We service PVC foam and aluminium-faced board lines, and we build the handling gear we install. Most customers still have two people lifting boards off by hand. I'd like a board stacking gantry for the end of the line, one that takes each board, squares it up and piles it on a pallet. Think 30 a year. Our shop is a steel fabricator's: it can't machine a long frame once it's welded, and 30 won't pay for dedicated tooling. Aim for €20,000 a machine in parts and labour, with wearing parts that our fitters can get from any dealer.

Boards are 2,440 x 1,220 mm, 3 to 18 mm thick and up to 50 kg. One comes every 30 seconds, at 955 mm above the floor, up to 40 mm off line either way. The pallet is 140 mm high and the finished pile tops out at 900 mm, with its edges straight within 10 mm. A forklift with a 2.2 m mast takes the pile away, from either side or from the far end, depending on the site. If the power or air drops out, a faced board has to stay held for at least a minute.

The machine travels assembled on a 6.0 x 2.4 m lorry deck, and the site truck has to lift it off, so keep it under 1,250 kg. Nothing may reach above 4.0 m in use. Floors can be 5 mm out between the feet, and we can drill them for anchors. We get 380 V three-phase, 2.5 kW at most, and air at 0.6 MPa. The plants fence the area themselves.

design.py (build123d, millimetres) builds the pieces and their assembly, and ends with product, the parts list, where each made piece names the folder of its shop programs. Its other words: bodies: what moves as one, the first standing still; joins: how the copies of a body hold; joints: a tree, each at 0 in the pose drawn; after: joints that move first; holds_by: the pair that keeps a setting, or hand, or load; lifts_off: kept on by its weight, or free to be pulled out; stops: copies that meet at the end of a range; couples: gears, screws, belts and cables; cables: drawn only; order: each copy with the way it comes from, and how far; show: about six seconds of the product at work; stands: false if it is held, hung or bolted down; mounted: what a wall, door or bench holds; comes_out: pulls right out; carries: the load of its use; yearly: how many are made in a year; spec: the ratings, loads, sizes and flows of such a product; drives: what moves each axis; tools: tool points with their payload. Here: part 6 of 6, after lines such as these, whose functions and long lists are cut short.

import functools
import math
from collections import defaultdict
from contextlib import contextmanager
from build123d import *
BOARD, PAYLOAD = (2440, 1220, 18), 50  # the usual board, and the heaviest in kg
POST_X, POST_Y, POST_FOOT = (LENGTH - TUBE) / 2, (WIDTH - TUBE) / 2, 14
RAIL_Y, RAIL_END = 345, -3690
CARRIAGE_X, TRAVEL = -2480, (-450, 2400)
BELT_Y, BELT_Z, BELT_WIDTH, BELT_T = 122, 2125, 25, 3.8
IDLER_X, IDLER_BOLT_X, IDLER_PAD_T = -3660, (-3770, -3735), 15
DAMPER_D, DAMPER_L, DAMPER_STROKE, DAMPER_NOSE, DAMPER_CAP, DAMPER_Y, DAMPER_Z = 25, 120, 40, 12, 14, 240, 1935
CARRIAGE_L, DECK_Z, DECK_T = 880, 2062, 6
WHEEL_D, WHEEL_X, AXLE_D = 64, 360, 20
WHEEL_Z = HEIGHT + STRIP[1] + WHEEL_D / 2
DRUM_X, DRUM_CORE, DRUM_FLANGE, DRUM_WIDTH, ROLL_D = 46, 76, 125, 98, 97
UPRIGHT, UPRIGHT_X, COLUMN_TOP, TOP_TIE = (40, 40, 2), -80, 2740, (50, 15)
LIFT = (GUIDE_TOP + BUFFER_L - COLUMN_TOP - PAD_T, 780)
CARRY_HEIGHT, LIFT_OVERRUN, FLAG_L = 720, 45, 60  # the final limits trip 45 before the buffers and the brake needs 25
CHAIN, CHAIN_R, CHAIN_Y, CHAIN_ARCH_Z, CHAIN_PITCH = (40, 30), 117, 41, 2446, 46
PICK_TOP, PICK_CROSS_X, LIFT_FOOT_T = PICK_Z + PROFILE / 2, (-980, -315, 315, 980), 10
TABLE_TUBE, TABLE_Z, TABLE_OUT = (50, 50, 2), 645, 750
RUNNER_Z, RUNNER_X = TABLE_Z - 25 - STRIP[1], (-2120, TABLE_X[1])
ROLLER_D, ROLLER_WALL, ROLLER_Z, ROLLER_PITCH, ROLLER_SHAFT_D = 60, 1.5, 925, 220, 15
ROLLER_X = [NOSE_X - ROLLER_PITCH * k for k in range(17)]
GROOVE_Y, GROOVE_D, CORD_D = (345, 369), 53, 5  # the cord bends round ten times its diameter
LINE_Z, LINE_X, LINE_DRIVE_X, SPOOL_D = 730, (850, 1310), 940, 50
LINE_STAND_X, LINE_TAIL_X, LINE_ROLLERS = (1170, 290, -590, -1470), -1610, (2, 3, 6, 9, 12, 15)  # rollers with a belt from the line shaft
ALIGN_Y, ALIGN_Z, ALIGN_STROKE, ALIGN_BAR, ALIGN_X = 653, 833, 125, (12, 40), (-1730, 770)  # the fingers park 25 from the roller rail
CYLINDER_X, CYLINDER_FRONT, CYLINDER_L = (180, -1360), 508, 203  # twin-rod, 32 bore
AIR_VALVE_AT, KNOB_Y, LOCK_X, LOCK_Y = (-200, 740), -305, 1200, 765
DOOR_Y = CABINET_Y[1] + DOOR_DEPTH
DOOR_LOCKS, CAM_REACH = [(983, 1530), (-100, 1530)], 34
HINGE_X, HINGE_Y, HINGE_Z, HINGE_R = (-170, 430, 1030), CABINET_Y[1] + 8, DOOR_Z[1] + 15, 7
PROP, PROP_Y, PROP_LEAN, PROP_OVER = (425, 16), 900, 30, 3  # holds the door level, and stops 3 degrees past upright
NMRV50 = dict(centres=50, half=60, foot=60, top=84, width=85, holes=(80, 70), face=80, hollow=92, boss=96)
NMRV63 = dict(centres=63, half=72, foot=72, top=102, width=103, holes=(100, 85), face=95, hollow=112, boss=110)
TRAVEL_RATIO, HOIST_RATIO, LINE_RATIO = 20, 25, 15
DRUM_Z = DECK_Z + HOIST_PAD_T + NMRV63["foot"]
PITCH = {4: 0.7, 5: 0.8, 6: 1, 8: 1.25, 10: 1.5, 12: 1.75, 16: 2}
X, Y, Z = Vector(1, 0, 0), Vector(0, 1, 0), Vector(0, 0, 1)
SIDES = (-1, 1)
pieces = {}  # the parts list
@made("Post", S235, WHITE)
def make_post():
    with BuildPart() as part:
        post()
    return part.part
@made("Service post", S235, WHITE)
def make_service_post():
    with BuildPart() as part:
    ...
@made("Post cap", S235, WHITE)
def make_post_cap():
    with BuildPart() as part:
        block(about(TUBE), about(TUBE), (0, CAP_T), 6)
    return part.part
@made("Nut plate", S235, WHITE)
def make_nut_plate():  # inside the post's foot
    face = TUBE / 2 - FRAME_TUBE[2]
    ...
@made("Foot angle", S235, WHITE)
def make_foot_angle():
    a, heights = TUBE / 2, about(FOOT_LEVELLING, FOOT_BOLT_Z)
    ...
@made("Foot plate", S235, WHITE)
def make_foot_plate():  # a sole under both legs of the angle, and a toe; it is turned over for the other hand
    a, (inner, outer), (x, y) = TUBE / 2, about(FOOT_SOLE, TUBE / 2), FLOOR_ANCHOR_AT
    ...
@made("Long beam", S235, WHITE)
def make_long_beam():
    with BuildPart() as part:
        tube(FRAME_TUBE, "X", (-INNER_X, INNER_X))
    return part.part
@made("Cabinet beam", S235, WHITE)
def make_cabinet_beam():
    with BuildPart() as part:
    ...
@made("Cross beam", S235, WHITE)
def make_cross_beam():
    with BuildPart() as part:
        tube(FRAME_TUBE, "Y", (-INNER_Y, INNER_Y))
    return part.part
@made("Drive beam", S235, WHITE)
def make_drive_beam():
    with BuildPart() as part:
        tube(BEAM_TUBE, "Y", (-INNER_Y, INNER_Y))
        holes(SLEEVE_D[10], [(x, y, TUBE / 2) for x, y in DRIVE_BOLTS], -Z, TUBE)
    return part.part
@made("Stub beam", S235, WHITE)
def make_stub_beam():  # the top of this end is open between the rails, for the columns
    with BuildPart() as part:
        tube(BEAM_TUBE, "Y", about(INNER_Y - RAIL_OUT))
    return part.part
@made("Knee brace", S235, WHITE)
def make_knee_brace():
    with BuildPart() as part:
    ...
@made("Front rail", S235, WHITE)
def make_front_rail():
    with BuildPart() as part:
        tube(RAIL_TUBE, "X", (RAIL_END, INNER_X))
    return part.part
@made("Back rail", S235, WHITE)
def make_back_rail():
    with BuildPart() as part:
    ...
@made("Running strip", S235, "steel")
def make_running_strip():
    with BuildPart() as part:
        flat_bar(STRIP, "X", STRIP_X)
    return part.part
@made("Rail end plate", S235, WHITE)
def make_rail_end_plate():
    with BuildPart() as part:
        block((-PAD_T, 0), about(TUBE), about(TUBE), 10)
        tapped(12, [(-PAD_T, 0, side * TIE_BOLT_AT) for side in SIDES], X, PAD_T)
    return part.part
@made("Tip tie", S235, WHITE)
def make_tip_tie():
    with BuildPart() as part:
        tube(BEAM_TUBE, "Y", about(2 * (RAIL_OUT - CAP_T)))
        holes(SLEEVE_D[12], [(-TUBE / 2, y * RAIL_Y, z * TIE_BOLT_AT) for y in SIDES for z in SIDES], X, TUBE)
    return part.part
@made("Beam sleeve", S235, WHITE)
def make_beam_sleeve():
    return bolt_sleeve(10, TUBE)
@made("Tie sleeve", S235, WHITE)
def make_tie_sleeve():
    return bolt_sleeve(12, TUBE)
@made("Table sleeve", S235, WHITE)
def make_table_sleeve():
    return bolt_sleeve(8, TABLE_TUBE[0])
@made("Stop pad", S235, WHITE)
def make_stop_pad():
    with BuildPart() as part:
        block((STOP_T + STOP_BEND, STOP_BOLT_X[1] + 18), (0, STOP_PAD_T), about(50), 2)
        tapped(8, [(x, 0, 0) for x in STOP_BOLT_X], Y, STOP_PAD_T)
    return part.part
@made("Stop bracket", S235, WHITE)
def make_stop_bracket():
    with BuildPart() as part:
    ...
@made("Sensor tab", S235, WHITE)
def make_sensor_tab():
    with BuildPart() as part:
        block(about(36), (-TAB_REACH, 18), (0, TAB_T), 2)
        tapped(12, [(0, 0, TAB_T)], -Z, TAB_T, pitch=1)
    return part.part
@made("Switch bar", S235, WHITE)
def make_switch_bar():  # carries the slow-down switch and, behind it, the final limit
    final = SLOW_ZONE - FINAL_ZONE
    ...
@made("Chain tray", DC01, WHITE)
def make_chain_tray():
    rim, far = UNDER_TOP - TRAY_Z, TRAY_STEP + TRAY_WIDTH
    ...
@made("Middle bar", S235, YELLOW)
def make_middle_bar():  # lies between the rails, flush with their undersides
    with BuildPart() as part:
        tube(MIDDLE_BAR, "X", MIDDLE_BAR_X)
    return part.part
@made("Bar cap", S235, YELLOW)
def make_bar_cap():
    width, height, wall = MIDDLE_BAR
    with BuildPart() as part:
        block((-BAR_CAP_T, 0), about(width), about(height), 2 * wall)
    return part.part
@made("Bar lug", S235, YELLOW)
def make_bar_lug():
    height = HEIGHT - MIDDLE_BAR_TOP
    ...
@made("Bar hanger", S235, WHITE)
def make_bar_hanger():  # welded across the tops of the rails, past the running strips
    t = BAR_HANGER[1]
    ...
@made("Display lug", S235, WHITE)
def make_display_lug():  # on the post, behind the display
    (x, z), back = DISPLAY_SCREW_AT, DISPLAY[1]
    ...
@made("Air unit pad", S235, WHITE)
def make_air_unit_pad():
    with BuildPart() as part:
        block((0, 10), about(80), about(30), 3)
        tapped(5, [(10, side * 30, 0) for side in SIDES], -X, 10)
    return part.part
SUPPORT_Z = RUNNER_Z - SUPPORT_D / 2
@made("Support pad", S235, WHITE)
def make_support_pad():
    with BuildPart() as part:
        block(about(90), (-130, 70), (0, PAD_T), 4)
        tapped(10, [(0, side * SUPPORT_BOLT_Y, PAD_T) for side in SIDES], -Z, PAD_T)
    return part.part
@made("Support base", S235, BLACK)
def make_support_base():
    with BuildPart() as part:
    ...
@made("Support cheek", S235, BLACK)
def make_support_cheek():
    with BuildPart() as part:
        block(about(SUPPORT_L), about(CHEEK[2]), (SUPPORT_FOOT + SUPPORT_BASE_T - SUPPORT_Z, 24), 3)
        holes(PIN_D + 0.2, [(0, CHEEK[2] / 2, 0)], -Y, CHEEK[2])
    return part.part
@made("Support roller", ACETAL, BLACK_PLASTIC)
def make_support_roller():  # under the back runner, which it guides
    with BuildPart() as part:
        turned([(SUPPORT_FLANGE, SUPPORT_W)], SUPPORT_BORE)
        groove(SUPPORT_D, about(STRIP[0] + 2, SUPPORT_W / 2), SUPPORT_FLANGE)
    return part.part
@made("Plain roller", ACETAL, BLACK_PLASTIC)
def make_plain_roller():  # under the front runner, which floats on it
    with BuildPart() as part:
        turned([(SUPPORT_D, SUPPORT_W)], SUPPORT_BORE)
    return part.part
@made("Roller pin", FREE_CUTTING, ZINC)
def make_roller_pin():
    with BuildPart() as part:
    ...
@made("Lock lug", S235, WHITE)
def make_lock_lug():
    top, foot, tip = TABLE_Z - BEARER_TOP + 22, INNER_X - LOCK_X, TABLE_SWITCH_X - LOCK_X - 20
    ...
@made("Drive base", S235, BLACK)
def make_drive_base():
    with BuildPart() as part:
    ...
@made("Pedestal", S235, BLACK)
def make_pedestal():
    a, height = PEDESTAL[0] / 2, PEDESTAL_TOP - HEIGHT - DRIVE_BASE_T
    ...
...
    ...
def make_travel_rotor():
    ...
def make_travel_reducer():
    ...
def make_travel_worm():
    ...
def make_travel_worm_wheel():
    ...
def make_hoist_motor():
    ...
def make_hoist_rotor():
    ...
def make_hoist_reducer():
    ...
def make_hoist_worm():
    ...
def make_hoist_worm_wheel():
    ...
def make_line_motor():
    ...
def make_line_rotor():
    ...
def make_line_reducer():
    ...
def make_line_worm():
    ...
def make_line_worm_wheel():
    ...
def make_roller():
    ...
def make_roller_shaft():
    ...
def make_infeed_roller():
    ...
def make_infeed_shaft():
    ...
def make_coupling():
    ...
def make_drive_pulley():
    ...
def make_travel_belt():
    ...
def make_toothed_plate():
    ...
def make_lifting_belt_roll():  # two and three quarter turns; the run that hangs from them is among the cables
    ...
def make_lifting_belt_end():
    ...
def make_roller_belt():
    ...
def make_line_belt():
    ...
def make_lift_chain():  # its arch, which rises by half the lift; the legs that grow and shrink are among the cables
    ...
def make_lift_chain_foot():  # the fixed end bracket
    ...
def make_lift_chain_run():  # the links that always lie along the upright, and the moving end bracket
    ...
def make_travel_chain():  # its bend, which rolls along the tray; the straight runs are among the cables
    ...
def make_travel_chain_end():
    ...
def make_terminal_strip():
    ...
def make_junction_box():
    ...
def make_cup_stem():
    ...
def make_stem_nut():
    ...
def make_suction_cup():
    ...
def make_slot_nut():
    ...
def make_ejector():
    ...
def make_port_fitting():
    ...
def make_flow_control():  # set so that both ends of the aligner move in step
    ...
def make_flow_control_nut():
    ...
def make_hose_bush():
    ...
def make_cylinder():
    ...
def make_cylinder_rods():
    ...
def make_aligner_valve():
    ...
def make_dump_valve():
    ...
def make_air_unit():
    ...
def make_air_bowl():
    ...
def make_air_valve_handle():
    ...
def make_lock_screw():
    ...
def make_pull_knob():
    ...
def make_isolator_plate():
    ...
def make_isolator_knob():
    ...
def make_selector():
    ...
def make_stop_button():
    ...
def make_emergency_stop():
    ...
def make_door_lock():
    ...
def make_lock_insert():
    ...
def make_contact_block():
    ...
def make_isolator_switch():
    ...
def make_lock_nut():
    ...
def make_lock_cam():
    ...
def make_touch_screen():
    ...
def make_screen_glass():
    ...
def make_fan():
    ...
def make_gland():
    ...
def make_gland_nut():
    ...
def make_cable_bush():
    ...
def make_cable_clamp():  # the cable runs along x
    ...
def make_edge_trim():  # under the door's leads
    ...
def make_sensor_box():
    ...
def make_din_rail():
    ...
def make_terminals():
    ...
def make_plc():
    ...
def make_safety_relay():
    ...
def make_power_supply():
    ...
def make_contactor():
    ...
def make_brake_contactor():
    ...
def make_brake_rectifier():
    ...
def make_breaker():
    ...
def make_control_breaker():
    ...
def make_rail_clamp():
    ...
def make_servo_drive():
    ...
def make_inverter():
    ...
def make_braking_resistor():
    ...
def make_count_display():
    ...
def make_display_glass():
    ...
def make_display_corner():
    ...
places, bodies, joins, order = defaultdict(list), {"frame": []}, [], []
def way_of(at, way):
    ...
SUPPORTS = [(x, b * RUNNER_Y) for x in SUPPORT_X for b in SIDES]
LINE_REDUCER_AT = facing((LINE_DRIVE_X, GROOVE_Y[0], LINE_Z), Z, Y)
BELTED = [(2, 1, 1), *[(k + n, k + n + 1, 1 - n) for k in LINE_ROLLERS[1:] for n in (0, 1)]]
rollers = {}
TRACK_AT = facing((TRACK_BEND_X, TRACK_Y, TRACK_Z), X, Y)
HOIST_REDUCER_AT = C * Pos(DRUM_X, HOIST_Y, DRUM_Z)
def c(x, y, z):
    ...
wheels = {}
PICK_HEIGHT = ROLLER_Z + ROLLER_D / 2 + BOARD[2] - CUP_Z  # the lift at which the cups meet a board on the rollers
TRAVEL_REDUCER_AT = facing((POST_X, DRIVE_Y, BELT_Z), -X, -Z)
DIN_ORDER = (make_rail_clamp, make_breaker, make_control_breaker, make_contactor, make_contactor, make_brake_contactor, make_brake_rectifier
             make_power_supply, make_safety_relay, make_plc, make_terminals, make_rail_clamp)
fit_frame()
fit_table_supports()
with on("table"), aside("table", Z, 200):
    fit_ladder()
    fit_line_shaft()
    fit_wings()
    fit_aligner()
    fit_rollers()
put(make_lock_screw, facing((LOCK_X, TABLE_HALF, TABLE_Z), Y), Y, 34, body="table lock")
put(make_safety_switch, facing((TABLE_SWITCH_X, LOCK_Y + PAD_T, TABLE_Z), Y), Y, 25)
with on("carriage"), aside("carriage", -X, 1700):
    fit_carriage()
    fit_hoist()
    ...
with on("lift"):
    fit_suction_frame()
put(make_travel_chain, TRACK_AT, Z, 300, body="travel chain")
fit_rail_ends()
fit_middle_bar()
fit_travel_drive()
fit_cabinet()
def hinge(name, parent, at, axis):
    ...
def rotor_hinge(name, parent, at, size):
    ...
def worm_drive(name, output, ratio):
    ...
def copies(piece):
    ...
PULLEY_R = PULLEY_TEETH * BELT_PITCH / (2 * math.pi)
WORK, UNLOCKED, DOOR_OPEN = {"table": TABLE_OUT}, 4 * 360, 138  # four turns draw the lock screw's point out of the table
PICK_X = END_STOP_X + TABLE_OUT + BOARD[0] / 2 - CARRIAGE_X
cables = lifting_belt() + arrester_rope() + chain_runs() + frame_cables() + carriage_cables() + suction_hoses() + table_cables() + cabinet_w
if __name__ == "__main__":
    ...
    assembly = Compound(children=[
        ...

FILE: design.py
        *[at * make_front_tail_wing() for at in places["Front tail wing"]],  # Front tail wing
        *[at * make_front_head_wing() for at in places["Front head wing"]],  # Front head wing
        *[at * make_back_tail_wing() for at in places["Back tail wing"]],  # Back tail wing
        *[at * make_back_head_wing() for at in places["Back head wing"]],  # Back head wing
        *[at * make_front_roller_rail() for at in places["Front roller rail"]],  # Front roller rail
        *[at * make_back_roller_rail() for at in places["Back roller rail"]],  # Back roller rail
        *[at * make_side_fence() for at in places["Side fence"]],  # Side fence
        *[at * make_end_stop() for at in places["End stop"]],  # End stop
        *[at * make_roller_bracket() for at in places["Roller bracket"]],  # Roller bracket
        *[at * make_aligner_bar() for at in places["Aligner bar"]],  # Aligner bar
        *[at * make_finger() for at in places["Finger"]],  # Finger

        *[at * make_push_strip() for at in places["Push strip"]],  # Push strip
        *[at * make_cylinder_riser() for at in places["Cylinder riser"]],  # Cylinder riser
        *[at * make_cabinet_shell() for at in places["Cabinet shell"]],  # Cabinet shell
        *[at * make_cabinet_end() for at in places["Cabinet end"]],  # Cabinet end
        *[at * make_entry_end() for at in places["Entry end"]],  # Entry end
        *[at * make_cabinet_front() for at in places["Cabinet front"]],  # Cabinet front
        *[at * make_panel_strip() for at in places["Panel strip"]],  # Panel strip
        *[at * make_roof_bar() for at in places["Roof bar"]],  # Roof bar
        *[at * make_hinge_lug() for at in places["Hinge lug"]],  # Hinge lug
        *[at * make_door_lug() for at in places["Door lug"]],  # Door lug
        *[at * make_prop() for at in places["Prop"]],  # Prop
        *[at * make_prop_lug() for at in places["Prop lug"]],  # Prop lug
        *[at * make_prop_rest() for at in places["Prop rest"]],  # Prop rest
        *[at * make_prop_stop() for at in places["Prop stop"]],  # Prop stop
        *[at * make_prop_cup() for at in places["Prop cup"]],  # Prop cup
        *[at * make_door() for at in places["Door"]],  # Door
        *[at * make_mounting_plate() for at in places["Mounting plate"]],  # Mounting plate
        *[at * make_pin_clip() for at in places["Pin clip"]],  # Pin clip
        *[at * make_key() for at in places["Key"]],  # Key
        *[at * make_support_bearing_inner() for at in places["Support bearing inner"]],  # Support bearing inner
        *[at * make_support_bearing_outer() for at in places["Support bearing outer"]],  # Support bearing outer
        *[at * make_pin_spacer() for at in places["Pin spacer"]],  # Pin spacer
        *[at * make_wheel_bearing_inner() for at in places["Wheel bearing inner"]],  # Wheel bearing inner
        *[at * make_wheel_bearing_outer() for at in places["Wheel bearing outer"]],  # Wheel bearing outer
        *[at * make_flange_bearing() for at in places["Flange bearing"]],  # Flange bearing
        *[at * make_flange_bearing_ring() for at in places["Flange bearing ring"]],  # Flange bearing ring
        *[at * make_cam_follower() for at in places["Cam follower"]],  # Cam follower
        *[at * make_follower_nut() for at in places["Follower nut"]],  # Follower nut
        *[at * make_shoulder_screw() for at in places["Shoulder screw"]],  # Shoulder screw
        *[at * make_earth_stud() for at in places["Earth stud"]],  # Earth stud
        *[at * make_buffer() for at in places["Buffer"]],  # Buffer
        *[at * make_load_arrester() for at in places["Load arrester"]],  # Load arrester
        *[at * make_rope_eye() for at in places["Rope eye"]],  # Rope eye
        *[at * make_damper() for at in places["Damper"]],  # Damper
        *[at * make_damper_rod() for at in places["Damper rod"]],  # Damper rod
        *[at * make_damper_nut() for at in places["Damper nut"]],  # Damper nut
        *[at * make_limit_switch() for at in places["Limit switch"]],  # Limit switch
        *[at * make_final_limit() for at in places["Final limit"]],  # Final limit
        *[at * make_lift_switch() for at in places["Lift switch"]],  # Lift switch
        *[at * make_safety_switch() for at in places["Safety switch"]],  # Safety switch
        *[at * make_slack_switch() for at in places["Slack switch"]],  # Slack switch
        *[at * make_photocell() for at in places["Photocell"]],  # Photocell
        *[at * make_pile_probe() for at in places["Pile probe"]],  # Pile probe
        *[at * make_travel_motor() for at in places["Travel motor"]],  # Travel motor
        *[at * make_travel_rotor() for at in places["Travel rotor"]],  # Travel rotor
        *[at * make_travel_reducer() for at in places["Travel reducer"]],  # Travel reducer
        *[at * make_travel_worm() for at in places["Travel worm"]],  # Travel worm
        *[at * make_travel_worm_wheel() for at in places["Travel worm wheel"]],  # Travel worm wheel
        *[at * make_hoist_motor() for at in places["Hoist motor"]],  # Hoist motor
        *[at * make_hoist_rotor() for at in places["Hoist rotor"]],  # Hoist rotor
        *[at * make_hoist_reducer() for at in places["Hoist reducer"]],  # Hoist reducer
        *[at * make_hoist_worm() for at in places["Hoist worm"]],  # Hoist worm
        *[at * make_hoist_worm_wheel() for at in places["Hoist worm wheel"]],  # Hoist worm wheel
        *[at * make_line_motor() for at in places["Line motor"]],  # Line motor
        *[at * make_line_rotor() for at in places["Line rotor"]],  # Line rotor
        *[at * make_line_reducer() for at in places["Line reducer"]],  # Line reducer
        *[at * make_line_worm() for at in places["Line worm"]],  # Line worm
        *[at * make_line_worm_wheel() for at in places["Line worm wheel"]],  # Line worm wheel
        *[at * make_roller() for at in places["Roller"]],  # Roller
        *[at * make_roller_shaft() for at in places["Roller shaft"]],  # Roller shaft
        *[at * make_infeed_roller() for at in places["Infeed roller"]],  # Infeed roller
        *[at * make_infeed_shaft() for at in places["Infeed shaft"]],  # Infeed shaft
        *[at * make_coupling() for at in places["Coupling"]],  # Coupling
        *[at * make_drive_pulley() for at in places["Drive pulley"]],  # Drive pulley
        *[at * make_travel_belt() for at in places["Travel belt"]],  # Travel belt
        *[at * make_toothed_plate() for at in places["Toothed plate"]],  # Toothed plate
        *[at * make_lifting_belt_roll() for at in places["Lifting belt roll"]],  # Lifting belt roll
        *[at * make_lifting_belt_end() for at in places["Lifting belt end"]],  # Lifting belt end
        *[at * make_roller_belt() for at in places["Roller belt"]],  # Roller belt
        *[at * make_line_belt() for at in places["Line belt"]],  # Line belt
        *[at * make_lift_chain() for at in places["Lift chain"]],  # Lift chain
        *[at * make_lift_chain_foot() for at in places["Lift chain foot"]],  # Lift chain foot
        *[at * make_lift_chain_run() for at in places["Lift chain run"]],  # Lift chain run
        *[at * make_travel_chain() for at in places["Travel chain"]],  # Travel chain
        *[at * make_travel_chain_end() for at in places["Travel chain end"]],  # Travel chain end
        *[at * make_terminal_strip() for at in places["Terminal strip"]],  # Terminal strip
        *[at * make_junction_box() for at in places["Junction box"]],  # Junction box
        *[at * make_cup_stem() for at in places["Cup stem"]],  # Cup stem
        *[at * make_stem_nut() for at in places["Stem nut"]],  # Stem nut
        *[at * make_suction_cup() for at in places["Suction cup"]],  # Suction cup
        *[at * make_slot_nut() for at in places["Slot nut"]],  # Slot nut
        *[at * make_ejector() for at in places["Ejector"]],  # Ejector
        *[at * make_port_fitting() for at in places["Port fitting"]],  # Port fitting
        *[at * make_flow_control() for at in places["Flow control"]],  # Flow control
        *[at * make_flow_control_nut() for at in places["Flow control nut"]],  # Flow control nut
        *[at * make_hose_bush() for at in places["Hose bush"]],  # Hose bush
        *[at * make_cylinder() for at in places["Cylinder"]],  # Cylinder
        *[at * make_cylinder_rods() for at in places["Cylinder rods"]],  # Cylinder rods
        *[at * make_aligner_valve() for at in places["Aligner valve"]],  # Aligner valve
        *[at * make_dump_valve() for at in places["Dump valve"]],  # Dump valve
        *[at * make_air_unit() for at in places["Air unit"]],  # Air unit
        *[at * make_air_bowl() for at in places["Air bowl"]],  # Air bowl
        *[at * make_air_valve_handle() for at in places["Air valve handle"]],  # Air valve handle
        *[at * make_lock_screw() for at in places["Lock screw"]],  # Lock screw
        *[at * make_pull_knob() for at in places["Pull knob"]],  # Pull knob
        *[at * make_isolator_plate() for at in places["Isolator plate"]],  # Isolator plate
        *[at * make_isolator_knob() for at in places["Isolator knob"]],  # Isolator knob
        *[at * make_selector() for at in places["Selector"]],  # Selector
        *[at * make_stop_button() for at in places["Stop button"]],  # Stop button
        *[at * make_emergency_stop() for at in places["Emergency stop"]],  # Emergency stop
        *[at * make_door_lock() for at in places["Door lock"]],  # Door lock
        *[at * make_lock_insert() for at in places["Lock insert"]],  # Lock insert
        *[at * make_contact_block() for at in places["Contact block"]],  # Contact block
        *[at * make_isolator_switch() for at in places["Isolator switch"]],  # Isolator switch
        *[at * make_lock_nut() for at in places["Lock nut"]],  # Lock nut
        *[at * make_lock_cam() for at in places["Lock cam"]],  # Lock cam
        *[at * make_touch_screen() for at in places["Touch screen"]],  # Touch screen
        *[at * make_screen_glass() for at in places["Screen glass"]],  # Screen glass
        *[at * make_fan() for at in places["Fan"]],  # Fan
        *[at * make_gland() for at in places["Gland"]],  # Gland
        *[at * make_gland_nut() for at in places["Gland nut"]],  # Gland nut
        *[at * make_cable_bush() for at in places["Cable bush"]],  # Cable bush
        *[at * make_cable_clamp() for at in places["Cable clamp"]],  # Cable clamp
        *[at * make_edge_trim() for at in places["Edge trim"]],  # Edge trim
        *[at * make_sensor_box() for at in places["Sensor box"]],  # Sensor box
        *[at * make_din_rail() for at in places["DIN rail"]],  # DIN rail
        *[at * make_terminals() for at in places["Terminals"]],  # Terminals
        *[at * make_plc() for at in places["PLC"]],  # PLC
        *[at * make_safety_relay() for at in places["Safety relay"]],  # Safety relay
        *[at * make_power_supply() for at in places["Power supply"]],  # Power supply
        *[at * make_contactor() for at in places["Contactor"]],  # Contactor
        *[at * make_brake_contactor() for at in places["Brake contactor"]],  # Brake contactor
        *[at * make_brake_rectifier() for at in places["Brake rectifier"]],  # Brake rectifier
        *[at * make_breaker() for at in places["Breaker"]],  # Breaker
        *[at * make_control_breaker() for at in places["Control breaker"]],  # Control breaker
        *[at * make_rail_clamp() for at in places["Rail clamp"]],  # Rail clamp
        *[at * make_servo_drive() for at in places["Servo drive"]],  # Servo drive
        *[at * make_inverter() for at in places["Inverter"]],  # Inverter
        *[at * make_braking_resistor() for at in places["Braking resistor"]],  # Braking resistor
        *[at * make_count_display() for at in places["Count display"]],  # Count display
        *[at * make_display_glass() for at in places["Display glass"]],  # Display glass
        *[at * make_display_corner() for at in places["Display corner"]],  # Display corner
        *[at * make_bolt(6, 10) for at in places["Bolt M6x10"]],  # Bolt M6x10
        *[at * make_bolt(6, 12) for at in places["Bolt M6x12"]],  # Bolt M6x12
        *[at * make_bolt(6, 16) for at in places["Bolt M6x16"]],  # Bolt M6x16
        *[at * make_bolt(6, 20) for at in places["Bolt M6x20"]],  # Bolt M6x20
        *[at * make_bolt(6, 25) for at in places["Bolt M6x25"]],  # Bolt M6x25
        *[at * make_bolt(8, 16) for at in places["Bolt M8x16"]],  # Bolt M8x16
        *[at * make_bolt(8, 20) for at in places["Bolt M8x20"]],  # Bolt M8x20
        *[at * make_bolt(8, 25) for at in places["Bolt M8x25"]],  # Bolt M8x25
        *[at * make_bolt(8, 30) for at in places["Bolt M8x30"]],  # Bolt M8x30
        *[at * make_bolt(8, 40) for at in places["Bolt M8x40"]],  # Bolt M8x40
        *[at * make_bolt(8, 65) for at in places["Bolt M8x65"]],  # Bolt M8x65
        *[at * make_bolt(8, 90) for at in places["Bolt M8x90"]],  # Bolt M8x90
        *[at * make_bolt(10, 20) for at in places["Bolt M10x20"]],  # Bolt M10x20
        *[at * make_bolt(10, 25) for at in places["Bolt M10x25"]],  # Bolt M10x25
        *[at * make_bolt(10, 30) for at in places["Bolt M10x30"]],  # Bolt M10x30
        *[at * make_bolt(10, 40) for at in places["Bolt M10x40"]],  # Bolt M10x40
        *[at * make_bolt(10, 130) for at in places["Bolt M10x130"]],  # Bolt M10x130
        *[at * make_bolt(12, 30) for at in places["Bolt M12x30"]],  # Bolt M12x30
        *[at * make_bolt(12, 130) for at in places["Bolt M12x130"]],  # Bolt M12x130
        *[at * make_button_screw(4, 8) for at in places["Button screw M4x8"]],  # Button screw M4x8
        *[at * make_button_screw(6, 12) for at in places["Button screw M6x12"]],  # Button screw M6x12
        *[at * make_button_screw(6, 16) for at in places["Button screw M6x16"]],  # Button screw M6x16
        *[at * make_cap_screw(4, 8) for at in places["Cap screw M4x8"]],  # Cap screw M4x8
        *[at * make_cap_screw(4, 10) for at in places["Cap screw M4x10"]],  # Cap screw M4x10
        *[at * make_cap_screw(4, 12) for at in places["Cap screw M4x12"]],  # Cap screw M4x12
        *[at * make_cap_screw(5, 8) for at in places["Cap screw M5x8"]],  # Cap screw M5x8
        *[at * make_cap_screw(5, 10) for at in places["Cap screw M5x10"]],  # Cap screw M5x10
        *[at * make_cap_screw(5, 12) for at in places["Cap screw M5x12"]],  # Cap screw M5x12
        *[at * make_cap_screw(5, 16) for at in places["Cap screw M5x16"]],  # Cap screw M5x16
        *[at * make_cap_screw(6, 25) for at in places["Cap screw M6x25"]],  # Cap screw M6x25
        *[at * make_cap_screw(8, 14) for at in places["Cap screw M8x14"]],  # Cap screw M8x14
        *[at * make_cap_screw(8, 16) for at in places["Cap screw M8x16"]],  # Cap screw M8x16
        *[at * make_cap_screw(8, 20) for at in places["Cap screw M8x20"]],  # Cap screw M8x20
        *[at * make_cap_screw(8, 35) for at in places["Cap screw M8x35"]],  # Cap screw M8x35
        *[at * make_cap_screw(8, 60) for at in places["Cap screw M8x60"]],  # Cap screw M8x60
        *[at * make_nut(6) for at in places["Nut M6"]],  # Nut M6
        *[at * make_nut(8) for at in places["Nut M8"]],  # Nut M8
        *[at * make_nut(10) for at in places["Nut M10"]],  # Nut M10
        *[at * make_nut(16) for at in places["Nut M16"]],  # Nut M16
        *[at * make_set_screw(4, 6) for at in places["Set screw M4x6"]],  # Set screw M4x6
        *[at * make_set_screw(6, 6) for at in places["Set screw M6x6"]],  # Set screw M6x6
        *[at * make_set_screw(6, 10) for at in places["Set screw M6x10"]],  # Set screw M6x10
        *[at * make_set_screw(8, 10) for at in places["Set screw M8x10"]],  # Set screw M8x10
        *[at * make_set_screw(8, 12) for at in places["Set screw M8x12"]],  # Set screw M8x12
        *[at * make_set_screw(8, 16) for at in places["Set screw M8x16"]],  # Set screw M8x16
        *[at * make_washer(6) for at in places["Washer M6"]],  # Washer M6
        *[at * make_washer(8) for at in places["Washer M8"]],  # Washer M8
        *[at * make_washer(10) for at in places["Washer M10"]],  # Washer M10
        *[at * make_washer(12) for at in places["Washer M12"]],  # Washer M12
        *[at * make_washer(16) for at in places["Washer M16"]],  # Washer M16
    ])

product = {
    "name": "Board stacking gantry",
    "yearly": 30,
    "pieces": pieces,
    "bodies": bodies,
    "joins": joins,

    "joints": [
        {"name": "travel", "type": "slide", "on": "frame", "moves": "carriage", "at": list(c(0, 0, WHEEL_Z)), "axis": list(X), "range": TRAVEL, "after": {**WORK, "lift": CARRY_HEIGHT}},
        {"name": "lift", "type": "slide", "on": "carriage", "moves": "lift", "at": list(c(0, 0, DECK_Z)), "axis": list(Z), "range": LIFT, "after": WORK},
        {"name": "table lock", "type": "screw", "on": "frame", "moves": "table lock", "at": [LOCK_X, LOCK_Y, TABLE_Z], "axis": list(Y), "pitch": PITCH[10], "range": [0, 22 * 360], "comes_out": True},
        {"name": "table", "type": "slide", "on": "frame", "moves": "table", "at": [0, 0, RUNNER_Z], "axis": list(X), "range": [0, TABLE_OUT],
         "after": {"table lock": UNLOCKED}, "lifts_off": True, "holds_by": ["Lock screw-1", "Table side-2"]},
        {"name": "aligner", "type": "slide", "on": "table", "moves": "aligner", "at": [CYLINDER_X[0], CYLINDER_FRONT, ALIGN_Z], "axis": list(-Y), "range": [0, ALIGN_STROKE]},
        {"name": "travel chain", "type": "slide", "on": "frame", "moves": "travel chain", "at": list(TRACK_AT.position), "axis": list(X), "lifts_off": True},
        {"name": "lift chain", "type": "slide", "on": "carriage", "moves": "lift chain", "at": list(c(UPRIGHT_X, CHAIN_Y, CHAIN_ARCH_Z)), "axis": list(Z)},
        *[{"name": f"damper {k}", "type": "slide", "on": "frame", "moves": f"damper {k}", "at": list(at.position), "axis": list(way_of(at, -Z)), "range": [0, DAMPER_STROKE]} for k, at in enumerate(places["Damper"], 1)],
        *[hinge(f"support {k}", "frame", (x, y, SUPPORT_Z), Y) for k, (x, y) in enumerate(SUPPORTS, 1)],
        {**hinge("door", "frame", (HINGE_X[1], HINGE_Y, HINGE_Z), X), "range": [0, DOOR_OPEN], "after": {"lock 1": 90, "lock 2": 90}, "holds_by": ["Lock cam-1", "Cabinet front-1"]},
        *[{**hinge(f"lock {k}", "door", (x, DOOR_Y, z), Y), "range": [0, 90], "holds_by": [f"Lock insert-{k}", f"Door lock-{k}"]} for k, (x, z) in enumerate(DOOR_LOCKS, 1)],
        {**hinge("prop", "frame", PROP_AT, PROP_AXIS), "range": [0, 90 + PROP_OVER], "after": {"lock 1": 90, "lock 2": 90, "door": 105}, "holds_by": "hand"},
        hinge("pulley", "frame", (POST_X, BELT_Y, BELT_Z), Y),
        hinge("idler", "frame", (IDLER_X, BELT_Y, BELT_Z), Y),
        rotor_hinge("travel rotor", "frame", TRAVEL_REDUCER_AT, NMRV50),
        *[hinge(f"wheel {k}", "carriage", c(a * WHEEL_X, b * RAIL_Y, WHEEL_Z), Y) for k, (a, b) in enumerate(((a, b) for a in SIDES for b in SIDES), 1)],
        hinge("drum", "carriage", c(DRUM_X, 0, DRUM_Z), Y),
        rotor_hinge("hoist rotor", "carriage", HOIST_REDUCER_AT, NMRV63),
        hinge("line shaft", "table", (LINE_STAND_X[0], GROOVE_Y[0], LINE_Z), X),
        rotor_hinge("line rotor", "table", LINE_REDUCER_AT, NMRV50),
        *[hinge(f"roller {k}", "table", (x, 0, ROLLER_Z), -Y) for k, x in enumerate(ROLLER_X, 1)],
    ],
    "stops": [
        {"joint": "travel", "at": TRAVEL[0], "between": ["Hanger-1", "Damper rod-1"]},
        {"joint": "travel", "at": TRAVEL[1], "between": ["Hanger-2", "Damper rod-3"]},
        {"joint": "lift", "at": LIFT[0], "between": ["Buffer-4", "Guide cheek-12"]},
        {"joint": "lift", "at": LIFT[1], "between": ["Buffer-2", "Guide cheek-16"]},
        {"joint": "door", "at": DOOR_OPEN, "between": ["Door-1", "Cabinet beam-1"]},
        {"joint": "prop", "at": 0, "between": ["Prop-1", "Prop rest-1"]},
        {"joint": "prop", "at": 90 + PROP_OVER, "between": ["Prop-1", "Prop stop-1"]},
        {"joint": "table", "at": 0, "between": ["Runner stop-1", "Support cheek-5"]},
        {"joint": "table", "at": TABLE_OUT, "between": ["Runner stop-2", "Support cheek-1"]},
    ],
    "couples": [
        {"follows": "pulley", "drive": "travel", "ratio": math.degrees(1 / PULLEY_R), "between": ["Drive pulley-1", "Belt clamp-1"], "belt": "Travel belt-1"},
        {"follows": "idler", "drive": "pulley", "between": ["Idler-1", "Drive pulley-1"], "belt": "Travel belt-1"},
        {"follows": "travel chain", "drive": "travel", "ratio": 0.5, "cable": True},
        {"follows": "lift chain", "drive": "lift", "ratio": 0.5, "cable": True},
        worm_drive("travel", "pulley", TRAVEL_RATIO),
        *[{"follows": f"wheel {k}", "drive": "travel", "between": [wheel, f"Running strip-{2 - k % 2}"], "friction": True} for k, wheel in wheels.items()],
        *[{"follows": f"support {k}", "drive": "table", "between": [bodies[f"support {k}"][0], f"Runner-{2 - k % 2}"], "friction": True} for k in range(1, len(SUPPORTS) + 1)],
        {"follows": "drum", "drive": "lift", "ratio": math.degrees(1 / DRUM_X), "cable": True},
        worm_drive("hoist", "drum", HOIST_RATIO),
        worm_drive("line", "line shaft", LINE_RATIO),
        *[{"follows": f"roller {k}", "drive": "line shaft", "ratio": SPOOL_D / GROOVE_D, "between": [rollers[k], f"Spool-{n}"], "belt": f"Line belt-{n}"} for n, k in enumerate(LINE_ROLLERS, 1)],
        *[{"follows": f"roller {b}", "drive": f"roller {a}", "between": [rollers[b], rollers[a]], "belt": f"Roller belt-{k}"} for k, (a, b, _) in enumerate(BELTED, 1)],
    ],
    "drives": [
        # 2.4 N m x 20 x 0.79 on a pitch radius of 51; 150 rpm
        {"joint": "travel", "by": ["Travel motor-1", "Travel rotor-1"], "rated": 740, "peak": 1800, "speed": 800, "brake": True},
        # 5.1 N m x 25 x 0.76 on the full roll's radius of 55, and 150% from the inverter; 56 rpm; the brake holds 3,600 N
        {"joint": "lift", "by": ["Hoist motor-1", "Hoist rotor-1"], "rated": 1760, "peak": 2640, "speed": 280, "brake": True},
        # 2.5 N m x 15 x 0.82; 93 rpm, which gives 16 m/min on the rollers; each line belt slips at about 25 N, and four lie under a board
        {"joint": "line shaft", "by": ["Line motor-1", "Line rotor-1"], "rated": 31, "peak": 50, "speed": 560},
        {"joint": "aligner", "by": ["Cylinder-1", "Cylinder rods-1"], "rated": 720, "peak": 720, "speed": 100},
    ],
    # the middle of the face that the suction frame is screwed to, amid the eight cups
    "tools": [{"on": "Lift foot-1", "at": list(c(0, 0, PICK_TOP)), "payload_kg": PAYLOAD}],
    # Rails
    #   380 V three-phase, 16 A: mains lead 5 x 2.5, isolator, Breaker-1, two contactors in series, the three drives (8 A in all at rated load) and the brake rectifier.
    #   170 V DC, 0.2 A: the hoist brake, from the fused rectifier behind Contactor-2; the brake contactor opens both its AC and its DC side.
    #   24 V, 5 A: the C2 control breaker and the current-limited power supply; PLC, screen, display, safety relay, coils, valves, sensors, fans and servo brake take 3.6 A.
    #   Earth: the mains lead's core goes to the cabinet's stud, and from there to door, frame and terminals; table and carriage have theirs by the motor cables.
    #   Air, 0.6 MPa: filter-regulator; 8 mm hose to the ejectors through both chains, and through the dump valve to the aligner valve.
    # Loads
    #   Travel motor, 3 A, 8 A peak, and its 24 V brake: servo drive, by "servo power" (4 x 1.5 + 2 x 0.75); its encoder by "encoder".
    #   Hoist motor, 2 A, 4 A peak: Inverter-1 and braking resistor, by "hoist power" (4 x 1.5 + 2 x 0.75), travel chain and junction box.
    #   Hoist encoder: Inverter-1, by "hoist encoder" (shielded, 3 x 2 x 0.25), and on to the PLC by the fieldbus; the lift switch references it at pick height.
    #   Hoist brake: brake contactor, by the pair in "hoist power"; its coil lies in series with a safe output and Inverter-1's brake relay.
    #   Line motor, 1.1 A: Inverter-2, by 4 x 1.5 down the post and the loop to the table.
    #   Lift switch, pile probe, vacuum switches: PLC inputs; ejector valves: PLC outputs; by "carriage signals" (25 x 0.14) and the lift chain.
    #   Travel slow-down switches: PLC inputs, by "limit switches". Pressure switch: down the post. Display: terminals, by "display". Fans: 24 V terminals.
    # Stacking
    #   The probe measures the pile whenever the frame is empty, and the hoist creeps from 60 above that height by its encoder.
    #   With a board on, the probe reads the plungers' travel, and stops the hoist once they have closed by 5.
    #   One ejector serves the four outer cups and one the four inner ones; either set holds 1,200 N at -60 kPa, round the board's middle.
    # Safety relay
    #   The emergency stop drops both contactors, the torque of all three drives, the brake contactor and the dump valve: the brakes fall in and the aligner is vented.
    #   The travel's two final limits ("limit switches"), the lift's two, and the slack-belt switch ("carriage signals") cut travel and hoist and set their brakes.
    #   So does the table's switch (down the post), unless the table stands pulled out within 6 mm. In hand mode an axis may creep off its final limit.
    #   So does an open gate: up to three gate locks come in the box and take the relay's free inputs, with their leads up the post.
    #   The locks stay shut without current; the PLC releases them only when both vacuum switches and the pile probe show the suction frame empty.
    "cables": cables,
    "order": order,
    "show": [
        {"move": {"table lock": UNLOCKED}, "seconds": 0.3},
        {"move": {"table": TABLE_OUT}, "seconds": 0.7},
        {"move": {"table lock": 0, "lift": CARRY_HEIGHT, "line shaft": 720}, "seconds": 0.8},
        {"move": {"travel": PICK_X, "line shaft": 1800}, "seconds": 1.4},
        {"move": {"aligner": ALIGN_STROKE}, "seconds": 0.3},
        {"move": {"aligner": 0, "lift": PICK_HEIGHT}, "seconds": 0.4},
        {"move": {"lift": CARRY_HEIGHT}, "seconds": 0.3},
        {"move": {"travel": TRAVEL[0] + 20}, "seconds": 1.5},
        {"move": {"lift": -250}, "seconds": 0.9},
    ],
    "carries": [{"on": copies("Suction cup"), "newtons": 9.81 * PAYLOAD}, {"on": copies("Roller")[4:], "newtons": 9.81 * PAYLOAD}],
    "stands": False,
    "mounted": copies("Foot plate"),  # each is held to the floor by two M16 anchors, which are set on site
    "spec": {
        "grams": 965000,
        "volts": 380,
        "watts": 2500,
    },
}
